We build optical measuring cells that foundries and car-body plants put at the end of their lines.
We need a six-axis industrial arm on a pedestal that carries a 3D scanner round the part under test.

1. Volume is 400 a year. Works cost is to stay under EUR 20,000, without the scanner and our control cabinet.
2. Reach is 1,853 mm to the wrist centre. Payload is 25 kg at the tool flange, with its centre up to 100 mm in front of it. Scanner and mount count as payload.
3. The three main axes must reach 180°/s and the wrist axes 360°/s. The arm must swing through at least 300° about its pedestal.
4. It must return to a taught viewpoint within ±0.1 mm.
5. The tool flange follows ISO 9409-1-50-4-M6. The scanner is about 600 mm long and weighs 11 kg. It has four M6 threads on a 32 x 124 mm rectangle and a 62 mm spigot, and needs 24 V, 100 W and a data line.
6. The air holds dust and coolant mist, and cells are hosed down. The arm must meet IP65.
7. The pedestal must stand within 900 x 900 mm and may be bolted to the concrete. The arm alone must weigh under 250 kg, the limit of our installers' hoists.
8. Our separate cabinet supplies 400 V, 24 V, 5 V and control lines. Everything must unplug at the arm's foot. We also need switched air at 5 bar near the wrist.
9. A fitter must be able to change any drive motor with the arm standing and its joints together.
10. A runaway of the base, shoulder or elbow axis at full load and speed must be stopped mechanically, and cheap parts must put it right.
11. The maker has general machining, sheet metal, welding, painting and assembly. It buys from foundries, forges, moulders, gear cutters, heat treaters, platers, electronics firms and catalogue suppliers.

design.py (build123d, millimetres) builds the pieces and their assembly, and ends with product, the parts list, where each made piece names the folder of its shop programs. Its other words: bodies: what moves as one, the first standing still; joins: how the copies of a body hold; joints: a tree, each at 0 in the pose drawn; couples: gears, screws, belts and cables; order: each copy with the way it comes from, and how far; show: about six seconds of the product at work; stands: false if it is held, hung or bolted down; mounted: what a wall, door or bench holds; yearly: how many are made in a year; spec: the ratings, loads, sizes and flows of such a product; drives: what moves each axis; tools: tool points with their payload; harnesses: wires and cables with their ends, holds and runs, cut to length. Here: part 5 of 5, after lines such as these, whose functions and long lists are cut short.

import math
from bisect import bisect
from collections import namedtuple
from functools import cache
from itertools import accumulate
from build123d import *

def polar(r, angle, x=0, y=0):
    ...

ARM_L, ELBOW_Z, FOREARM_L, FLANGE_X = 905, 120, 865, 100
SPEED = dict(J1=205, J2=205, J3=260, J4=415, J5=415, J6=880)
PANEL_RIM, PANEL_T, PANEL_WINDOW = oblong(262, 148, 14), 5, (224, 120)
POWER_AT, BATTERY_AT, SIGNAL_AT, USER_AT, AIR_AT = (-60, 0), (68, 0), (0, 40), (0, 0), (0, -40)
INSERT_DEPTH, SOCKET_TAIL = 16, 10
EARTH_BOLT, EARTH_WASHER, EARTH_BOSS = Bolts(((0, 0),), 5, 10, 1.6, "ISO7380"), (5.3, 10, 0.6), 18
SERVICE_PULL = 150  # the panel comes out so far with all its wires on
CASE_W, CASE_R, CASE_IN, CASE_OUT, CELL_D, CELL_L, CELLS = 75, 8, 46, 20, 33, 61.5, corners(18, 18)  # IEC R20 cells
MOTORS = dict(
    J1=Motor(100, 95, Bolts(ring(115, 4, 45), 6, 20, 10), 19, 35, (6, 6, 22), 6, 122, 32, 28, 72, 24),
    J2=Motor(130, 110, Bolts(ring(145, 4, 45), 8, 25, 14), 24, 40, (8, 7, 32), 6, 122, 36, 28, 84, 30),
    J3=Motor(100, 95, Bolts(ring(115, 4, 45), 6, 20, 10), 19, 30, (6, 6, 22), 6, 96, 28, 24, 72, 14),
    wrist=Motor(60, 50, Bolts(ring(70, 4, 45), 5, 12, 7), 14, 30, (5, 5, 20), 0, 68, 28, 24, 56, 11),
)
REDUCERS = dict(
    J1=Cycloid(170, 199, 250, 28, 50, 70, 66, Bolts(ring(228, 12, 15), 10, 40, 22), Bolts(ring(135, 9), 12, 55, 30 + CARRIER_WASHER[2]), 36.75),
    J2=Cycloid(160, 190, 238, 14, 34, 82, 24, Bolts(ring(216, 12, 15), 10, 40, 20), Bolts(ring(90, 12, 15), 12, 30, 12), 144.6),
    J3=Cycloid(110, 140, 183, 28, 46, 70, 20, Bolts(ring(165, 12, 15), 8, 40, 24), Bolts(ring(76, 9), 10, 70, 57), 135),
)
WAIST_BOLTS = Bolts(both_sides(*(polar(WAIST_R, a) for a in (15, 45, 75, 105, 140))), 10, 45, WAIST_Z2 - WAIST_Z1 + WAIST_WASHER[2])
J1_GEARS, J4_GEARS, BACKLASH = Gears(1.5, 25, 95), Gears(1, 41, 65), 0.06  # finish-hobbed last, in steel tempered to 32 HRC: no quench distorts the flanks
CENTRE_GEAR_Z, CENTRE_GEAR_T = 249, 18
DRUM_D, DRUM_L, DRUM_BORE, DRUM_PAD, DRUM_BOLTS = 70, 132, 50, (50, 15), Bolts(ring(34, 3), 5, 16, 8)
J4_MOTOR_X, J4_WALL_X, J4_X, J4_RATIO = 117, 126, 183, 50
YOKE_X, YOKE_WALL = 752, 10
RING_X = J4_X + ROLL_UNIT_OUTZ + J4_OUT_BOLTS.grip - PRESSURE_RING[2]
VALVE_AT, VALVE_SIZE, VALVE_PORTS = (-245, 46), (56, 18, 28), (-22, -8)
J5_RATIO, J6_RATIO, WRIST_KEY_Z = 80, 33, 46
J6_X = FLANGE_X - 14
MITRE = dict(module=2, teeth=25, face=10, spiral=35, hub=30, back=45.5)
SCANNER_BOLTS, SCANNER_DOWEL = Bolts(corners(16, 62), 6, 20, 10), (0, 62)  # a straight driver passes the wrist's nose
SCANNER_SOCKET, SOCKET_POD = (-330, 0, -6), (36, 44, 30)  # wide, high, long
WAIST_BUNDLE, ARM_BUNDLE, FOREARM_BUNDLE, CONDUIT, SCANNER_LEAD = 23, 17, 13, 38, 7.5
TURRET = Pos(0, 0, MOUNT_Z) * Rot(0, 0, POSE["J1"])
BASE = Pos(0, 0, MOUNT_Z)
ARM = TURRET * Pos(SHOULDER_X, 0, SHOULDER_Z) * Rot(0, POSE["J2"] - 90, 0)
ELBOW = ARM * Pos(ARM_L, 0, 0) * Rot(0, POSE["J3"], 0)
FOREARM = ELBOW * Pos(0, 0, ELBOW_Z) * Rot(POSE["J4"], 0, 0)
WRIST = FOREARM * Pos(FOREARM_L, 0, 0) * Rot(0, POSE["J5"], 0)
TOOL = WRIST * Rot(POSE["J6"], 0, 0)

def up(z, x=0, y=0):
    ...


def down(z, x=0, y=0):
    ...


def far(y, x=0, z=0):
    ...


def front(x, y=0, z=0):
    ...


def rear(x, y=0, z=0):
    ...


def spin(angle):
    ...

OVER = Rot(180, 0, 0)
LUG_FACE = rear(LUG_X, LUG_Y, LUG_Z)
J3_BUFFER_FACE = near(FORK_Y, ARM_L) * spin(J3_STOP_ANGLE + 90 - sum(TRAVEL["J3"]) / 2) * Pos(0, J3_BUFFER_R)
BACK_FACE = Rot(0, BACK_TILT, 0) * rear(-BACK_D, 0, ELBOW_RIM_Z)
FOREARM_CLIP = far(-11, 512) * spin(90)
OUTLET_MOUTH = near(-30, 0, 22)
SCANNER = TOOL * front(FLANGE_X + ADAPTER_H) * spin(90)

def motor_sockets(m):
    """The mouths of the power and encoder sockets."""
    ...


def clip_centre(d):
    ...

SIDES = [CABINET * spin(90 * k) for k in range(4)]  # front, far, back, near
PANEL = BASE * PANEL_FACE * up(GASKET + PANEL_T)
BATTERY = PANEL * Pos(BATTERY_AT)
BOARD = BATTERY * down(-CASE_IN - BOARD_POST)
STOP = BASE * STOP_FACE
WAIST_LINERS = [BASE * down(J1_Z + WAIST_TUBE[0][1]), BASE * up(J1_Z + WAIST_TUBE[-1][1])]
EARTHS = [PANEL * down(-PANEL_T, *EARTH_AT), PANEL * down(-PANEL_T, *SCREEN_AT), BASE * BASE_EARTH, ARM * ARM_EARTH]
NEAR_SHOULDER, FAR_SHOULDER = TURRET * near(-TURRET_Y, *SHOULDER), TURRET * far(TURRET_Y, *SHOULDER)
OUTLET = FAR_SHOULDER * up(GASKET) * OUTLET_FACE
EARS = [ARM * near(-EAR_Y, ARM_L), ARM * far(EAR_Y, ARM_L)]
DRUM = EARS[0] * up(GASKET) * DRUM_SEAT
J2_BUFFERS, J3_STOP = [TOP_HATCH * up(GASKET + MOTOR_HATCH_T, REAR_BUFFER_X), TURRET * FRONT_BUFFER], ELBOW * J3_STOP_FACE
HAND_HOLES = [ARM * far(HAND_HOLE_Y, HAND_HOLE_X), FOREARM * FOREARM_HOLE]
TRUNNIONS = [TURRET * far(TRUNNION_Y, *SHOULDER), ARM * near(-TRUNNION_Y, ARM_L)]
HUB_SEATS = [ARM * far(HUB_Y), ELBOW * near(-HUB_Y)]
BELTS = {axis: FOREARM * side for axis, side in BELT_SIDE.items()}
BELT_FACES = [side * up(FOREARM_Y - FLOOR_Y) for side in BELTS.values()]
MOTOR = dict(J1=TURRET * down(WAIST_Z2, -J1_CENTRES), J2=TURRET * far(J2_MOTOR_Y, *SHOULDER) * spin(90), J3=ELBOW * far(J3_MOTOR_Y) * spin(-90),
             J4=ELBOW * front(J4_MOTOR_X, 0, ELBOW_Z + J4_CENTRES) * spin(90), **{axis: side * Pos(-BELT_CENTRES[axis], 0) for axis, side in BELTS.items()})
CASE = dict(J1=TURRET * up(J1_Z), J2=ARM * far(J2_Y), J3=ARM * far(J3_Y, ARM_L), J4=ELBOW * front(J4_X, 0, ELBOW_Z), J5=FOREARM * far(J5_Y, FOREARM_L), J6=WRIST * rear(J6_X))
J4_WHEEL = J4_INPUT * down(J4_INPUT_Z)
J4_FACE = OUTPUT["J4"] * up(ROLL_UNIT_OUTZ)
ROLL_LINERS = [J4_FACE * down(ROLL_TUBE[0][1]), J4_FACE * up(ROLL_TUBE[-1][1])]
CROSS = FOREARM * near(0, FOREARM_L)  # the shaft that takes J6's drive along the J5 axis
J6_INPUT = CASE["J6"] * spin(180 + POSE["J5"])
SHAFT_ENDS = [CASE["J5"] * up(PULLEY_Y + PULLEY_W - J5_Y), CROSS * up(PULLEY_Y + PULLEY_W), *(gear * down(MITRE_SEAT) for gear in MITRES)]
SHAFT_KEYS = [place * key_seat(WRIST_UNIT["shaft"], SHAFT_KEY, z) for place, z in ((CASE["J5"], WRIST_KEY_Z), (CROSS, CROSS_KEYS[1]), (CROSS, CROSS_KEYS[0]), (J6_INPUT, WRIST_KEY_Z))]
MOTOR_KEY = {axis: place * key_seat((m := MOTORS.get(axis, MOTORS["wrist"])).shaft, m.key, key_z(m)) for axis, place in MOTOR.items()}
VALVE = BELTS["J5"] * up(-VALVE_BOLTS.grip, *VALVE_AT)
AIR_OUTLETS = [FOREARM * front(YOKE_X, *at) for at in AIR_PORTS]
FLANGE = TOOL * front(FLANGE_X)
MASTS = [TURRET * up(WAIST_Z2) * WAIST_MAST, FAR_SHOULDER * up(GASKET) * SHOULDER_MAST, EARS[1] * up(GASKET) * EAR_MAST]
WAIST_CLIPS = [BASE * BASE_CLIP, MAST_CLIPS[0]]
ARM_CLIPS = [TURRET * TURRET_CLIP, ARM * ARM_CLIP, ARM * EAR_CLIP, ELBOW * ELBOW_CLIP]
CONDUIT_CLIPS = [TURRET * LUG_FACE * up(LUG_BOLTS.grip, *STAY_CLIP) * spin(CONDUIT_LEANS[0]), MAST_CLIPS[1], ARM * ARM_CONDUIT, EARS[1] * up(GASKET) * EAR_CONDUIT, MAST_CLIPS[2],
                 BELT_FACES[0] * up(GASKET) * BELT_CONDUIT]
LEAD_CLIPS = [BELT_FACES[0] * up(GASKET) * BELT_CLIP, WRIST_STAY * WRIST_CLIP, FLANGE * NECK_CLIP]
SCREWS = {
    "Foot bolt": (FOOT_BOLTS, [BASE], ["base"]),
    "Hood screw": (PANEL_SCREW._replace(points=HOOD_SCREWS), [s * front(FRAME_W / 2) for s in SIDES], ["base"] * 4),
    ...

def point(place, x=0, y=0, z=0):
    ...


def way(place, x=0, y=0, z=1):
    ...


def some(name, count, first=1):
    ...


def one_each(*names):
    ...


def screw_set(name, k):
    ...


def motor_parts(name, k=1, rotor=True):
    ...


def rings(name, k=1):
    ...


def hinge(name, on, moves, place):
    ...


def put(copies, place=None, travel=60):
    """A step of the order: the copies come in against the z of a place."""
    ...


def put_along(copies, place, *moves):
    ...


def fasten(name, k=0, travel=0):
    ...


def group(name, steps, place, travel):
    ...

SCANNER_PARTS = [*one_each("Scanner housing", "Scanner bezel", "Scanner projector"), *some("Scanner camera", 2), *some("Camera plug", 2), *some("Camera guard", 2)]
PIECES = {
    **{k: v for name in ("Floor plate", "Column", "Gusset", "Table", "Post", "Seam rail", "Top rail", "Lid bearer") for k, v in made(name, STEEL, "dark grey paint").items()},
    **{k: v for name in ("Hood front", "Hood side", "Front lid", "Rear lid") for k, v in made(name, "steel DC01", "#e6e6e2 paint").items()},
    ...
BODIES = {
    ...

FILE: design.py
    "elbow": [*one_each("Elbow housing", "Elbow gasket", "Elbow cap", "J3 flange", "J3 input seal", "J3 reducer carrier", "J4 reducer case", "Roll tube seal", "J4 motor plate"),
              *some("J4 dowel", 2), *one_each("Elbow bearing outer", "Elbow seal", "Stop sleeve", "Roll housing", "Roll bearing outer", "J4 plate O-ring", "J4 motor O-ring"), "Arm clip-4", *motor_parts("J3", rotor=False), *motor_parts("Wrist", 1, False)],
    "J3 rotor": [*one_each("J3 rotor", "J3 reducer input"), "Motor key-2"],
    "J4 rotor": one_each("Wrist rotor", "Wrist motor key", "J4 pinion"),
    "J4 input": one_each("J4 reducer input", "J4 gear"),
    "forearm": [*one_each("Forearm", "J4 reducer output", "Roll tube", "Pressure ring", "End cap", "Solenoid valve", "J5 belt", "J6 belt", "J5 reducer case", "Wrist bearing outer", "Forearm clip"),
                *one_each("Roll hub", "Roll bearing inner"), *some("Roll dowel", 2), "Hand hole gasket-2", "Hand hole cover-2",
                "Conduit clip-6", "Lead clip-1", *some("Roll liner", 2), *some("Air outlet", 2), *some("Motor plate", 2), *some("Belt gasket", 2), *one_each("J5 belt cover", "J6 belt cover"), *motor_parts("Wrist", 2, False), *motor_parts("Wrist", 3, False)],
    "J5 rotor": ["Wrist rotor-2", "Wrist motor key-2", "J5 motor pulley-1"],
    "J6 rotor": ["Wrist rotor-3", "Wrist motor key-3", "J6 motor pulley-1"],
    "J5 input": one_each("J5 reducer input", "Wrist pulley", "Shaft key", "Shaft end washer"),
    "wrist": [*one_each("Wrist housing", "J5 reducer output", "Wrist trunnion", "Wrist bearing inner", "Cross shaft seal", "J6 reducer case", "Wrist stay"), *some("Shaft bearing outer", 2), "Lead clip-2"],
    "cross shaft": [*one_each("Cross shaft", "Bearing spacer", "Mitre gear", "Mitre shim"), "Wrist pulley-2", *some("Shaft bearing inner", 2), *some("Shaft key", 2, 2), *some("Shaft end washer", 2, 2)],
    "J6 input": ["J6 reducer input-1", "Left mitre gear-1", "Mitre shim-2", "Shaft key-4", "Shaft end washer-4"],
    "flange": [*one_each("Tool flange", "J6 reducer output", "Tool dowel", "Adapter", "Scanner dowel"), *SCANNER_PARTS, "Lead clip-3"],
}
for screw_name, (_, _, carriers) in SCREWS.items():
    for index, carrier_name in enumerate(carriers):
        BODIES[carrier_name] += screw_set(screw_name, index)

JOINS = [
    ["Column-1", "Floor plate-1", "weld"], ["Table-1", "Column-1", "weld"],  # MAG fillet and butt welds
    *([post, "Floor plate-1", "weld"] for post in some("Post", 4)),
    *([gusset, other, "weld"] for gusset in some("Gusset", 8) for other in ("Floor plate-1", "Column-1")),
    *([f"{bar}-{k + 1}", f"Post-{(k + end) % 4 + 1}", "weld"] for bar in ("Seam rail", "Top rail") for k in range(4) for end in (1, 2)),
    ["Lid bearer-1", "Top rail-1", "weld"], ["Lid bearer-1", "Top rail-3", "weld"], ["Grommet-1", "Skirt back-1", "snap"], ["Blanking plug-1", "Gear cover-1", "snap"],
    *([f"{tube} liner-{k}", f"{tube} tube-1", "press"] for tube in ("Waist", "Roll") for k in (1, 2)),
    *([liner, "Waist tube-1", "snap"] for liner in some("Waist liner", 2)),
    *([dowel, seat, "press"] for name, seat in (("Foot dowel", "Table-1"), ("Roll dowel", "Roll hub-1")) for dowel in some(name, 2)),
    *([a, b, "press"] for a, b in (
        ("Waist dowel-1", "Waist plate-1"), ("Waist dowel-2", "Waist plate-1"), ("Tool dowel-1", "Tool flange-1"), ("Roll tube-1", "Roll hub-1"), ("End cap-1", "Forearm-1"),
        ("Waist seal-1", "Waist plate-1"), ("J2 input seal-1", "Motor cup-1"), ("J3 input seal-1", "J3 flange-1"), ("Roll tube seal-1", "J4 motor plate-1"),
        ("J4 dowel-1", "Elbow housing-1"), ("J4 dowel-2", "Elbow housing-1"), ("Scanner dowel-1", "Scanner housing-1"), ("Cross shaft seal-1", "Wrist trunnion-1"),
        ("Hub seal-1", "Upper arm-1"), ("Elbow seal-1", "Elbow housing-1"), ("Hub bearing outer-1", "Upper arm-1"), ("Elbow bearing outer-1", "Elbow housing-1"),
        ("Gear bearing outer-1", "Centre gear-1"), ("Wrist bearing inner-1", "Wrist trunnion-1"), ("Shaft bearing outer-1", "Wrist trunnion-1"), ("Shaft bearing outer-2", "Wrist trunnion-1"))),
]


def clip_steps(copy, k, screw="Clip screw"):
    return [put(copy, SCREWS[screw][1][k], 20), fasten(screw, k, 20)]


def keyed_end(k, wheel):
    """Key, wheel, washer and screw on the end of a wrist shaft."""
    return [put(f"Shaft key-{k + 1}", SHAFT_KEYS[k], 8), put(wheel, SHAFT_ENDS[k], 30), put(f"Shaft end washer-{k + 1}", SHAFT_ENDS[k], 20), fasten("Shaft end screw", k)]


def belt_motor(axis, k):
    place = MOTOR[axis]
    return [*group(f"{axis} motor", [put(motor_parts("Wrist", k + 2)), put(f"Motor plate-{k + 1}", place), fasten("Wrist motor screw", k), put(f"Wrist motor key-{k + 2}", MOTOR_KEY[axis], 10),
                                     put(f"{axis} motor pulley-1", place), fasten("Set screw", k + 1)], place, 200), fasten("Motor plate screw", k),
            put(f"{axis} belt-1") | {"in_place": "threaded"}]  # an endless belt, slipped on while its motor is slid in


def hub_steps(name, k):
    return [put(rings(f"{name} bearing"), HUB_SEATS[k]), put(f"{name} seal-1", HUB_SEATS[k])]


def earth_steps(k):
    return [put(f"Earth washer-{k + 1}", EARTHS[k], 20), fasten("Earth screw", k)]


UNDER = BASE * OVER
# The arm is built on a stand that leaves its base open from below
LINK_STEPS = [
    put("Waist plate-1"), put("Waist seal-1", UNDER, 90), put(some("Waist dowel", 2), BASE), fasten("J1 outlet plug"),
    *group("J1 reducer", [put(one_each("J1 reducer case", "J1 reducer carrier", "J1 reducer input")), put("J1 O-ring-1", BASE), put("Centre gear-1", BASE), fasten("Centre gear screw"),
                          put("Waist tube-1", UNDER, 140), fasten("Waist tube screw"), put(rings("Gear bearing"), BASE)], UNDER, 130),
    fasten("J1 case bolt"), *(put(f"Waist liner-{k + 1}", place, 30) for k, place in enumerate(WAIST_LINERS)), put("Motor O-ring-1", BASE),
    *group("J1 motor", [put(motor_parts("J1")), put("Motor key-1", MOTOR_KEY["J1"], 10), put("J1 pinion-1", MOTOR["J1"]), put("Pinion washer-1", MOTOR["J1"]), fasten("J1 pinion screw")], BASE, 80),
    fasten("J1 motor bolt"), put("Cable mast-1", BASE), fasten("Mast screw"),
    put("Turret-1", BASE, 220), put(some("Waist washer", len(WAIST_BOLTS.points)), UNDER, 100), fasten("Waist bolt"), put("J2 buffer-2", J2_BUFFERS[1]), fasten("Buffer screw", 1),
    put("Base-1", UNDER, 180), put(some("Carrier washer", len(REDUCERS["J1"].carrier_bolts.points)), UNDER), fasten("J1 carrier bolt"), fasten("J1 inlet plug"),
    put("Stop pin-1", STOP, 90), fasten("Stop bolt"),
    *group("upper arm", [
        put("Upper arm-1"), *group("J2 reducer", [put(one_each("J2 reducer case", "J2 reducer carrier")), put("J2 O-ring-1", CASE["J2"])], CASE["J2"] * OVER, 180),
        fasten("J2 case bolt"), fasten("J2 grease plug", 1), *hub_steps("Hub", 0),
        put("J3 buffer-1", ARM * J3_BUFFER_FACE), put(some("Buffer washer", 2), EARS[1]), fasten("J3 buffer bolt")], ARM * front(0), 320),
    *group("motor cup", [put("Motor cup-1"), put("J2 input seal-1", MOTOR["J2"])], NEAR_SHOULDER, 160), fasten("Cup bolt"), fasten("J2 carrier bolt"),
    put("Trunnion-1", TRUNNIONS[0], 90), fasten("Trunnion screw"),  # a trunnion centres itself in its bearing before its screws are tightened
    *group("J2 motor", [put(motor_parts("J2")), put("J2 motor key-1", MOTOR_KEY["J2"], 10), put("J2 reducer input-1", MOTOR["J2"]), fasten("J2 input bolt")], NEAR_SHOULDER, 230),
    fasten("J2 motor bolt"), fasten("J2 grease plug"),
    *group("elbow", [
        put("Elbow housing-1"), *hub_steps("Elbow", 1), put(some("J4 dowel", 2), ELBOW * rear(0), 250),
        put("Stop sleeve-1", J3_STOP), fasten("J3 stop bolt"), fasten("J4 grease plug"), fasten("J4 grease plug", 1),
        *group("J3 flange", [put("J3 flange-1"), put("J3 input seal-1", MOTOR["J3"])], MOTOR["J3"], 60), fasten("J3 flange bolt"), fasten("J3 grease plug", 1, 30),
        *group("J4 reducer", [put(one_each("J4 reducer case", "J4 reducer input", "J4 reducer output")), put("J4 gear-1", J4_WHEEL), fasten("J4 gear screw")], CASE["J4"], 90),
        put("Roll housing-1", CASE["J4"]), fasten("J4 case screw"),
        {"group": "J4 motor", "steps": [put(motor_parts("Wrist")), put("Wrist motor key-1", MOTOR_KEY["J4"], 10), put("J4 pinion-1", MOTOR["J4"]), fasten("Set screw"),
                                        put("J4 motor O-ring-1", MOTOR["J4"]), put("J4 motor plate-1", MOTOR["J4"]), fasten("J4 motor bolt"),
                                        put("Roll tube seal-1", MOTOR["J4"] * OVER), put("J4 plate O-ring-1", MOTOR["J4"])]},
        put_along("@J4 motor", ELBOW, (-32, 0, 0), (0, 0, -16), (-220, 0, 0)), fasten("J4 plate bolt", travel=250)], ARM * front(0), 300),
    put("Elbow trunnion-1", TRUNNIONS[1], 90), fasten("Elbow trunnion screw"),
    *group("J3 reducer", [put(one_each("J3 reducer case", "J3 reducer carrier")), put("J3 O-ring-1", CASE["J3"])], CASE["J3"], 90),
    fasten("J3 carrier bolt"), put("Grease cap-1", CASE["J3"]), fasten("J3 case bolt"), fasten("J3 grease plug"),
    *group("J3 motor", [put(motor_parts("J3")), put("Motor key-2", MOTOR_KEY["J3"], 10), put("J3 reducer input-1", MOTOR["J3"], 100), fasten("J3 input bolt")], TRUNNIONS[1], 370),
    fasten("J3 motor bolt", travel=280),
    *group("roll hub", [put("Roll hub-1"), put("Roll tube-1", J4_FACE * OVER), *(put(f"Roll liner-{k + 1}", place, 50) for k, place in enumerate(ROLL_LINERS)),
                        put(some("Roll dowel", 2), J4_FACE), put(rings("Roll bearing"), J4_FACE * OVER, 140), fasten("Roll hub screw")], CASE["J4"], 140),
    fasten("Roll bearing screw"), put("Forearm-1", CASE["J4"]), put_along("Pressure ring-1", FOREARM, (499.5 - RING_X, 0, 0), (0, 36, 0), (40, 0, 0), (0, 120, 0)),
    fasten("J4 output screw", travel=760),  # in service they are reached through the hand hole
    put_along("Solenoid valve-1", VALVE, (0, -30, 0), (-70, 0, 0), (0, 0, 80)), fasten("Valve screw"),
    put("End cap-1", CASE["J4"], 220), put(some("Air outlet", 2), CASE["J4"], 220),
    put("Wrist housing-1", WRIST * front(0), 150), put(one_each("J5 reducer case", "J5 reducer input", "J5 reducer output"), CASE["J5"]), fasten("J5 case screw"), fasten("J5 output screw"),
    *keyed_end(0, "Wrist pulley-1"),
    *group("bevel cartridge", [
        put("Wrist trunnion-1"), put(rings("Wrist bearing"), CROSS * OVER), put(rings("Shaft bearing", 2), CROSS), put("Cross shaft-1", CROSS), put("Bearing spacer-1", CROSS * OVER),
        put(rings("Shaft bearing"), CROSS * OVER), put("Mitre shim-1", CROSS * OVER), *keyed_end(2, "Mitre gear-1"), put("Cross shaft seal-1", CROSS), *keyed_end(1, "Wrist pulley-2")], CROSS, 90),
    fasten("Wrist trunnion screw"),
    {"group": "J6 reducer", "steps": [put(one_each("J6 reducer case", "J6 reducer input", "J6 reducer output")), put("Mitre shim-2", J6_INPUT), *keyed_end(3, "Left mitre gear-1")]},
    put("@J6 reducer", FLANGE, 80) | {"lead": -300, "at": point(FLANGE)},  # the spiral teeth wind into mesh
    fasten("J6 case screw"), put("Wrist stay-1", FLANGE), fasten("Wrist stay screw"), fasten("Wrist oil plug"), put("Tool flange-1", FLANGE), fasten("J6 output screw"), put("Tool dowel-1", FLANGE),
    *belt_motor("J5", 0), *belt_motor("J6", 1),
]

# Once the harness lies, its clamps are closed round it, and then the panel, the hatches and the covers
CLOSING_STEPS = [
    *(step for k, clip in enumerate(("Waist clip-1", *some("Arm clip", 3))) for step in clip_steps(clip, k)), *clip_steps("Forearm clip-1", 5),
    put_along("Arm clip-4", ELBOW, (-10, 0, 0), (0, 25, 0), (-130, 0, 0)), fasten("Clip screw", 4, 140),
    put_along("Waist clip-2", TURRET, (0, 20, 0), (0, 0, 60), (0, 220, 0)), fasten("Mast clip screw", travel=230), fasten("Access plug"),
    *earth_steps(2), *earth_steps(3), put("Panel gasket-1", PANEL),
    *group("connector panel", [
        put("Connector panel-1"), put(one_each("Power socket", "Signal socket", "Scanner inlet", "Air inlet", "Battery case"), PANEL, 70), fasten("Housing screw"),
        fasten("Socket screw"), fasten("Socket screw", 2), fasten("Battery case screw"), put("Encoder board-1", BOARD), fasten("Board screw"), *earth_steps(0), *earth_steps(1)], PANEL, SERVICE_PULL),
    fasten("Panel screw"), put(some("Cell", 4), PANEL, 70), put("Battery cap-1", PANEL), fasten("Battery cap screw"),
    put("Base gasket-1", UNDER), put("Base hatch-1", UNDER), fasten("Hatch screw"),
    put("Motor hatch gasket-1", TURRET * rear(0), 170), put("Motor hatch-1", TURRET * rear(0), 170), fasten("Motor hatch screw"),
    put("J2 buffer-1", J2_BUFFERS[0]), fasten("Buffer screw"),
    put("Shoulder gasket-1", NEAR_SHOULDER, 100), put("Motor cover-1", NEAR_SHOULDER, 100), fasten("Motor cover screw"), put("Oblong plate-1", NEAR_SHOULDER), fasten("Oblong plate screw"),
    put("Shoulder gasket-2", FAR_SHOULDER), put("Cable cover-1", FAR_SHOULDER), fasten("Cable cover screw"), put("Scanner outlet-1", OUTLET), fasten("Socket screw", 1),
    *(step for k, place in enumerate(HAND_HOLES) for step in (put(f"Hand hole gasket-{k + 1}", place), put(f"Hand hole cover-{k + 1}", place), fasten("Hand hole screw", k))),
    put("Ear gasket-1", EARS[0]), *group("ear cover", [put("Ear cover-1"), put("Cable drum-1", DRUM), fasten("Drum screw", travel=DRUM_L + 20)], EARS[0], DRUM_L + 20), fasten("Ear cover screw"),
    put("Ear gasket-2", EARS[1]), put("Gear cover-1", EARS[1]), fasten("Ear cover screw", 1),
    put("Blanking plug-1", EARS[1], 20), put("Elbow gasket-1", ELBOW * BACK_FACE), put("Elbow cap-1", ELBOW * BACK_FACE), fasten("Elbow cap screw"),
    *(step for k, side in enumerate(BELT_FACES) for step in (put(f"Belt gasket-{k + 1}", side), put(f"J{k + 5} belt cover-1", side), fasten("Belt cover screw", k))),
]
ORDER = [
    put("Floor plate-1"), put("Column-1", BASE), put(some("Gusset", 8), BASE), put("Table-1", BASE), put(some("Post", 4), BASE),
    *(put([f"Seam rail-{k + 1}", f"Top rail-{k + 1}"], side * front(0)) for k, side in enumerate(SIDES)), put("Lid bearer-1", BASE), put(some("Foot dowel", 2), BASE),
    *group("arm", LINK_STEPS + CLOSING_STEPS, BASE, 350),
    *(put_along(some(name, 2, first), BASE, (0, 0, 50), (0, side * 200, 0)) for name in ("Foot washer", "Foot bolt") for first, side in ((1, 1), (3, -1))),
    put("Adapter-1", FLANGE), fasten("Adapter screw"), *group("scanner", [put(SCANNER_PARTS), put("Scanner dowel-1", FLANGE * OVER)], FLANGE, 60),
    *(put_along(screw, FLANGE * OVER, (0, 0, SCANNER_BOLTS.length + 1), (4 * x, 4 * y, 0)) for screw, (x, y) in zip(screw_set("Scanner screw", 0), SCANNER_BOLTS.points)),
    put("Conduit stay-1", TURRET * LUG_FACE), fasten("Stay bolt"), *(step for k in (1, 2) for step in (put(f"Cable mast-{k + 1}", MASTS[k]), fasten("Mast screw", k))),
    *(step for k, clip in enumerate(("Conduit clip-2", "Conduit clip-5", "Conduit clip-1", "Lead clip-2"), 1) for step in clip_steps(clip, k, "Mast clip screw")),
    *(step for k, clip in enumerate(("Conduit clip-3", "Conduit clip-4", "Conduit clip-6", "Lead clip-1", "Lead clip-3"), 6) for step in clip_steps(clip, k)),
    *(step for row, back in (("Skirt", "back-1"), ("Hood", "front-2")) for k, panel in enumerate(("front-1", "side-1", back, "side-2"))
      for step in (put(f"{row} {panel}", SIDES[k] * front(0)), fasten(f"{row} screw", k))),
    put("Grommet-1", rear(0), 20),
    put("Front lid-1", front(0), 400), put("Rear lid-1", rear(0), 450), fasten("Lid screw"), fasten("Lid screw", 1),
]

# ---- Wiring but for the outer conduit. The controller stands in a cabinet of its own, and the cables end at the connector panel.
# Rails, all from the cabinet:
#   400 V three-phase, one servo amplifier an axis, through the power socket: J1 10 A (peak 30), J2 13 A (40), J3 6.5 A (20), J4 to J6 2.6 A (8)
#   24 V brakes, 0.3 to 0.9 A each, one output an axis, through the power socket; they close without current
#   24 V, 0.05 A for the air valve, through the power socket
#   5 V, 0.5 A for the six encoders, through the signal socket and the encoder board's fuse; each has its own screened cable of twisted pairs
#   24 V, 4.2 A and data for the scanner, through the scanner inlet, the outlet on the turret and the outer conduit
# The rails are fused in the cabinet. Each motor has its own earth core; pins 39 to 41 of the power socket earth the upper arm, the panel and the base.
# Each encoder's screen runs from its case, by the sixth pin and the board, to an earth screw on the panel and on through the signal socket.
# Through J1 and J4 the wires and cables lie loose, in a slack loop, so that each twists by itself; all are of a grade for 720 degrees a metre.
# At J3 the bundle lies in two turns round the drum, which wind and unwind; behind the panel each branch has a service loop.
# Four D cells keep the encoders' turn counters; the controller reads half their voltage, and warns at 4.6 V.
# The stop button, on the cabinet, opens the amplifiers' contactor and drops the brakes.
ENCODER_NETS = {axis: ["+5V", "GND", "VBAT", f"{axis}_D+", f"{axis}_D-", "SCREEN"] for axis in MOTOR}
LINK_NETS = ["+5V_IN", "GND", "+5V_IN", "GND", *(net for nets in ENCODER_NETS.values() for net in nets[3:5]), "CELL_SENSE", "SCREEN"]
MOTOR_LEADS = dict(J1=("M17 6", 1.5, 10, 0.6), J2=("M23 6", 2.5, 13, 0.9), J3=("Mini-Fit 2x3", 1, 6.5, 0.6), wrist=("Micro-Fit 2x3", 0.5, 2.6, 0.3))  # plug, mm2, A, brake A


def end(on, by, place, **more):
    return {"on": on, "by": by, "at": point(place), "out": way(place), "row": way(place, 0, 1, 0)} | more


def hold(copy, place, d):
    return {"by": copy, "at": point(place * clip_centre(d)), "along": way(place, 0, 1, 0)}


def inner_hold(copy, place, d):
    return hold(copy, place, d) | {"after": copy}


def earth_end(k, turn):
    """A ring terminal between an earth screw and its washer."""
    place = EARTHS[k] * spin(turn) * front(0, 0, EARTH_WASHER[2])
    return end(f"Earth screw-{k + 1}", f"ring M{EARTH_BOLT.m}", place)


def led(place, *points):
    return [point(place, *p) for p in points]


def braided(*via):
    return {"via": list(via), "cover": "braid"}


# The scanner's lead crosses J5 in a bow along the axis, and J6 in two turns round the adapter's stem, which wind and unwind
LEAD_COIL = [(164 + 1.3 * k, *polar(70 - k, -45 - 60 * k)) for k in range(12)]


def conduit(*via):
    return {"via": list(via), "cover": "conduit 29"}


MOTOR_ENDS, POWER_WIRES, ENCODER_CABLES = {}, [], []
for index, (axis_name, seat) in enumerate(MOTOR.items()):
    size_name, unit, copy_number = (axis_name, axis_name, 1) if axis_name in MOTORS else ("wrist", "Wrist", index - 2)
    plug, area, amps, brake_amps = MOTOR_LEADS[size_name]
    power_mouth, encoder_mouth = motor_sockets(MOTORS[size_name])
    MOTOR_ENDS[f"m{index + 1}"] = end(f"{unit} brake-{copy_number}", plug, seat * power_mouth, keyed="by length of the branch", fitted_in_place=True)
    MOTOR_ENDS[f"e{index + 1}"] = end(f"{unit} encoder-{copy_number}", "JST PA 6", seat * encoder_mouth, keyed="by length of the branch")
    leads = [*((f"{axis_name}_{phase}", area, colour, amps) for phase, colour in zip("UVW", ("red", "white", "black"))), ("PE", area, "green-yellow", 0),
             (f"{axis_name}_BRAKE+", 0.5, "orange", brake_amps), (f"{axis_name}_BRAKE-", 0.5, "grey", brake_amps)]
    POWER_WIRES += [[net, f"power.{6 * index + pin}", f"m{index + 1}.{pin}", f"{mm2} mm2 PTFE flex 600 V {colour}", load] for pin, (net, mm2, colour, load) in enumerate(leads, 1)]
    ENCODER_CABLES.append({"kind": "3x2x0.14 screened twisted-pair torsion robot cable with drain wire", "from": f"board{index // 3 + 1}", "to": f"e{index + 1}",
                           "cores": [[net, str(6 * (index % 3) + pin), str(pin), colour, 0.09] for pin, (net, colour) in enumerate(zip(ENCODER_NETS[axis_name], ("red", "black", "orange", "blue", "white", "grey")), 1)]})

J3_COIL = [(*polar(56 - 0.7 * k, 60 * k - 110), 8.3 * k - 178) for k in range(13)]
VALVE_END = VALVE_SIZE[0] / 2
HARNESSES = [
    {"name": "Arm", "after": "J6 belt-1",
     "ends": {"power": end("Connector panel-1", "heavy-duty 41", PANEL * down(-INSERT_DEPTH, *POWER_AT), drawn="Power socket-1", amps=16, mm2=2.5, fitted_in_place=True),
              "earth": earth_end(0, -20), "base_earth": earth_end(2, 180), "arm_earth": earth_end(3, 90),
              **{f"board{k}": {"board": "Encoder board-1", "ref": ref} for k, ref in ((1, "J1"), (2, "J4"))},
              "inlet": end("Connector panel-1", "M23 12", PANEL * down(-SOCKET_TAIL, *USER_AT), drawn="Scanner inlet-1", fitted_in_place=True),
              "air": end("Air inlet-1", "fitting", PANEL * down(-PANEL_T - 4, *AIR_AT)),
              "outlet": end("Cable cover-1", "M23 12", OUTLET * down(-SOCKET_TAIL), drawn="Scanner outlet-1", fitted_in_place=True),
              "coil": end("Solenoid valve-1", "JST PH 2", VALVE * rear(-VALVE_END, 0, -8)),
              "valve": end("Solenoid valve-1", "fitting", VALVE * rear(-VALVE_END, 0, VALVE_PORTS[0])), **MOTOR_ENDS},
     "holds": {**{f"waist{k + 1}": inner_hold(f"Waist clip-{k + 1}", place, WAIST_BUNDLE) for k, place in enumerate(WAIST_CLIPS)},
               **{f"arm{k + 1}": inner_hold(f"Arm clip-{k + 1}", place, ARM_BUNDLE) for k, place in enumerate(ARM_CLIPS)},
               "forearm": inner_hold("Forearm clip-1", FOREARM * FOREARM_CLIP, FOREARM_BUNDLE)},
     "runs": [braided("power", 360, *led(BASE, (-235, 62, 100), (-175, 85, 115), (-115, 100, 100), (-105, 60, 65)), "waist1"), ["power", 100, "earth"],
              ["power", 370, *led(BASE, (-235, 85, 115), (-160, 100, 125), (-85, 110, 120), (-80, 60, 102)), "base_earth"],
              ["board1", 330, *led(BASE, (-200, -50, 50), (-200, 30, 42), (-170, 75, 42), (-128, 45, 46)), "waist1"],
              ["board2", 330, *led(BASE, (-185, -70, 55), (-185, 20, 54), (-165, 65, 54), (-128, 42, 52)), "waist1"],
              ["inlet", 375, *led(BASE, (-240, 15, 75), (-215, 80, 72), (-160, 102, 68), (-122, 65, 56)), "waist1"],
              ["air", 370, *led(BASE, (-245, 15, 36), (-220, 80, 34), (-160, 102, 36), (-120, 65, 42)), "waist1"],
              ["waist1", 875, *led(BASE, (-95, -85, 46), (-20, -125, 40), (70, -100, 36), (120, -20, 34), (80, 85, 36), (-5, 80, 55), (-15, 25, 90), (0, 0, 135), (0, 0, 165), (0, 0, 290)), "waist2"],
              braided("waist2", 135, *led(TURRET, (0, -35, 428)), "m1"), ["waist2", 130, *led(TURRET, (-12, -35, 440)), "e1"],
              braided("waist2", 325, *led(TURRET, (-5, -60, 440), (-5, -140, 448), (-8, -195, 520)), "m2"),
              ["waist2", 405, *led(TURRET, (5, -60, 440), (24, -140, 446), (28, -222, 540)), "e2"],
              ["waist2", 300, *led(TURRET, (-15, 20, 440), (-35, 115, 445), (-46, 158, 478)), "outlet"],
              braided("waist2", 295, *led(TURRET, (-4, 20, 436), (12, 125, 444), (24, 170, 478)), "arm1"),
              braided("arm1", 485, *led(TURRET, (60, 180, 600), (73, 135, 648)), *led(ARM, (45, 78, 0), (140, 76, 0), (205, 40, 0)), "arm2"),
              braided("arm2", 525, *led(ARM, (450, -20, 0), (580, -95, 0), (660, -146, 0)), "arm3"), ["arm2", 125, "arm_earth"],
              braided("arm3", 900, *led(ARM * far(0, ARM_L), *J3_COIL), "arm4"),
              braided("arm4", 205, *led(ELBOW, (-20, -60, 108), (30, -40, 100), (55, -25, 65)), "m3"), ["arm4", 205, *led(ELBOW, (-20, -68, 112), (25, -58, 100), (42, -48, 60)), "e3"],
              braided("arm4", 140, "m4"), ["arm4", 168, *led(ELBOW, (-35, -45, 108), (-15, -15, 98)), "e4"],
              ["arm4", 655, *led(ELBOW, (-35, -60, 126), (20, -15, 122), (100, 0, ELBOW_Z), (240, 0, ELBOW_Z)), "forearm"],
              braided("forearm", 210, *led(FOREARM, (585, -10, -40)), "m5"), ["forearm", 220, *led(FOREARM, (585, -32, -38)), "e5"], braided("forearm", 110, "m6"), ["forearm", 120, "e6"],
              ["forearm", 135, "coil"], ["forearm", 130, "valve"]],
     "wires": [*POWER_WIRES, ["PE", "power.39", "arm_earth.1", "1.5 mm2 PTFE flex green-yellow"],
               ["PE", "power.40", "earth.1", "2.5 mm2 green-yellow"], ["PE", "power.41", "base_earth.1", "2.5 mm2 green-yellow"],
               ["VALVE+", "power.37", "coil.1", "0.2 mm2 PTFE flex violet", 0.05], ["VALVE-", "power.38", "coil.2", "0.2 mm2 PTFE flex blue", 0.05]],
     "cables": [*ENCODER_CABLES, {"kind": "PU hose 6x4", "d": 6, "from": "air", "to": "valve"},
                {"kind": "hybrid torsion robot cable, 24 V and data", "d": SCANNER_LEAD, "from": "inlet", "to": "outlet", "amps": 4.2}]},
    {"name": "Signal link", "after": "Encoder board-1",
     "ends": {"socket": end("Connector panel-1", "M23 19", PANEL * down(-SOCKET_TAIL, *SIGNAL_AT), drawn="Signal socket-1", amps=5, mm2=0.25),
              "board": {"board": "Encoder board-1", "ref": "J2"}, "screen": earth_end(1, 90)},
     "runs": [{"via": ["socket", 115, "board"], "cover": "twisted"}, ["board", 140, "screen"]],
     "wires": [*([net, f"socket.{pin}", f"board.{pin}", "AWG24 " + {"IN": "red", "ND": "black", "D+": "blue", "D-": "white", "SE": "orange", "EN": "grey"}[net[-2:]], 0.25] for pin, net in enumerate(LINK_NETS, 1)),
               ["SCREEN", f"board.{len(LINK_NETS) + 1}", "screen.1", "AWG22 grey"]]},
    {"name": "Battery leads", "after": "Encoder board-1",
     "ends": {"cells": end("Battery case-1", "lead", BATTERY * far(CASE_W / 2, 15, 6 - CASE_IN)), "board": {"board": "Encoder board-1", "ref": "BT1"}},
     "runs": [["cells", 90, *led(BASE, (-240, -83, 132), (-212, -83, 118)), "board"]],
     "wires": [["CELLS", "cells.1", "board.1", "AWG24 red", 0.03], ["GND", "cells.2", "board.2", "AWG24 black", 0.03]]},
    *({"name": name, "after": f"Air outlet-{k + 1}",
       "ends": {"valve": end("Solenoid valve-1", "fitting", VALVE * front(VALVE_END, 0, VALVE_PORTS[k])), "outlet": end(f"Air outlet-{k + 1}", "fitting", AIR_OUTLETS[k] * down(-YOKE_WALL - 4))},
       "runs": [["valve", length, "outlet"]],
       "cables": [{"kind": "PU hose 6x4", "d": 6, "from": "valve", "to": "outlet"}]} for k, (name, length) in enumerate((("Valve hose", 97), ("Exhaust hose", 94)))),
    {"name": "Dress pack",
     "ends": {"outlet": end("Scanner outlet-1", "M23 12", OUTLET * OUTLET_MOUTH), "scanner": end("Scanner housing-1", "M23 12", SCANNER * front(*SCANNER_SOCKET))},
     "holds": {**{f"clip{k + 1}": hold(f"Conduit clip-{k + 1}", place, CONDUIT) for k, place in enumerate(CONDUIT_CLIPS)},
               **{f"lead{k + 1}": hold(f"Lead clip-{k + 1}", place, SCANNER_LEAD) for k, place in enumerate(LEAD_CLIPS)}},
     "runs": [["outlet", 188, "clip1"],
              conduit("clip1", 300, *led(TURRET, (-84, 188, 796), (-42, 220, 816), (20, 258, 812)), "clip2"),
              conduit("clip2", 930, *led(TURRET, (90, 490, 740), (265, 490, 770), (300, 260, 825)), "clip3"),
              conduit("clip3", 452, *led(ARM, (574, 148, 65), (680, 200, 93), (800, 232, 122)), "clip4"),
              conduit("clip4", 390, *led(ARM, (1000, 232, 125), (1055, 228, 55), (1030, 245, -15)), "clip5"),
              conduit("clip5", 1620, *led(FOREARM, (215, 490, -310), (395, 760, -30), (470, 630, 150), (635, 625, 115), (535, 245, 15), (445, 140, -55)), "clip6"),
              ["clip6", 250, *led(FOREARM, (655, 130, -95), (700, 130, -70), (720, 128, -20)), "lead1"],
              ["lead1", 600, *led(FOREARM, (825, 170, 0), (840, 280, -25), (860, 320, -75), (862, 265, -135), (858, 195, -155)), "lead2"],
              ["lead2", 1000, *led(WRIST, *LEAD_COIL), "lead3"],
              ["lead3", 260, *led(SCANNER, (-95, 48, -12), (-170, 20, -8)), "scanner"]],
     "cables": [{"kind": "hybrid torsion robot cable, 24 V and data", "d": SCANNER_LEAD, "from": "outlet", "to": "scanner", "amps": 4.2}]},
]


def drive(axis, motor, rated, peak, k=1):
    return {"joint": axis, "by": [f"{motor} motor-{k}", f"{motor} rotor-{k}"], "rated": rated, "peak": peak, "speed": SPEED[axis], "brake": True}


def reducer(axis, follows, ratio, output):
    return {"follows": follows, "drive": axis, "ratio": ratio, "between": [f"{axis} reducer input-1", f"{axis} reducer {output}-1"], "unit": True}


product = {
    "name": "Six-axis industrial arm with 3D scanner",
    "yearly": 400,
    "pieces": PIECES,
    "bodies": BODIES,
    "joins": JOINS,
    # With the scanner on, the controller narrows J2, J3 and J5 to keep it off pedestal, turret and forearm. The stops of J1 to J3 stand just outside these ranges
    "joints": [
        hinge("J1", "base", "turret", CASE["J1"]),
        hinge("J2", "turret", "upper arm", ARM * far(0)),
        hinge("J3", "upper arm", "elbow", CASE["J3"]),
        hinge("J4", "elbow", "forearm", CASE["J4"]),
        hinge("J5", "forearm", "wrist", CASE["J5"]),
        hinge("J6", "wrist", "flange", TOOL * front(J6_X)),
        hinge("J1 input", "turret", "J1 input", TURRET * up(CENTRE_GEAR_Z)),
        hinge("J4 input", "elbow", "J4 input", CASE["J4"]),
        hinge("J5 input", "forearm", "J5 input", BELTS["J5"]),
        hinge("J6 input", "wrist", "J6 input", WRIST * front(MITRE["back"])),
        hinge("cross shaft", "wrist", "cross shaft", BELTS["J6"]),
        *(hinge(f"{axis} rotor", on, f"{axis} rotor", MOTOR[axis]) for axis, on in zip(MOTOR, ("turret", "turret", "elbow", "elbow", "forearm", "forearm"))),
    ],
    "couples": [
        reducer("J1", "J1 input", -REDUCERS["J1"].ratio, "carrier"),
        {"follows": "J1 rotor", "drive": "J1 input", "ratio": J1_GEARS.wheel / J1_GEARS.pinion, "between": ["J1 pinion-1", "Centre gear-1"]},
        reducer("J2", "J2 rotor", -REDUCERS["J2"].ratio, "case"),
        reducer("J3", "J3 rotor", REDUCERS["J3"].ratio, "carrier"),
        reducer("J4", "J4 input", -J4_RATIO, "output"),
        {"follows": "J4 rotor", "drive": "J4 input", "ratio": -J4_GEARS.wheel / J4_GEARS.pinion, "between": ["J4 pinion-1", "J4 gear-1"]},
        reducer("J5", "J5 input", -J5_RATIO, "output"),
        {"follows": "J5 rotor", "drive": "J5 input", "between": ["J5 motor pulley-1", "Wrist pulley-1"], "belt": "J5 belt-1"},
        reducer("J6", "J6 input", -J6_RATIO, "output"),
        {"follows": "cross shaft", "drive": "J6 input", "ratio": -1, "between": ["Mitre gear-1", "Left mitre gear-1"]},
        {"follows": "J6 rotor", "drive": "cross shaft", "between": ["J6 motor pulley-1", "Wrist pulley-2"], "belt": "J6 belt-1"},
    ],
    "drives": [drive("J1", "J1", 740, 2200), drive("J2", "J2", 1470, 3750), drive("J3", "J3", 560, 1500),
               drive("J4", "Wrist", 64, 190), drive("J5", "Wrist", 63, 137, 2), drive("J6", "Wrist", 34, 98, 3) | {"with": "J5"}],
    "tools": [{"on": "Tool flange-1", "at": point(FLANGE), "payload_kg": 25}],
    "harnesses": HARNESSES,
    "order": ORDER,
    "stands": False,
    "mounted": ["Floor plate-1"],  # by ten M16 floor anchors, which are not drawn
    "show": [
        {"move": {"J1": -28, "J2": -12, "J3": 18, "J4": -35, "J5": -70, "J6": 105}, "seconds": 1.6},
        {"move": {"J1": -70, "J2": 12, "J3": 8, "J4": -80, "J5": -45, "J6": 155}, "seconds": 1.6},
        {"move": {"J1": -32, "J2": -22, "J3": 58, "J4": -35, "J5": -160, "J6": 105}, "seconds": 1.6},
        {"move": {"J1": 0, "J2": 0, "J3": 0, "J4": 0, "J5": 0, "J6": 0}, "seconds": 1.8},
    ],
    "spec": {"grams": (210 + 12 + 230) * 1000,
             "mates": [["Tool flange-1", "PCD 50"]],
             "flows": [{"of": "air", "bar": 5, "in": point(PANEL, *AIR_AT, 5), "out": point(AIR_OUTLETS[0], z=5), "bore": 4}]},
}
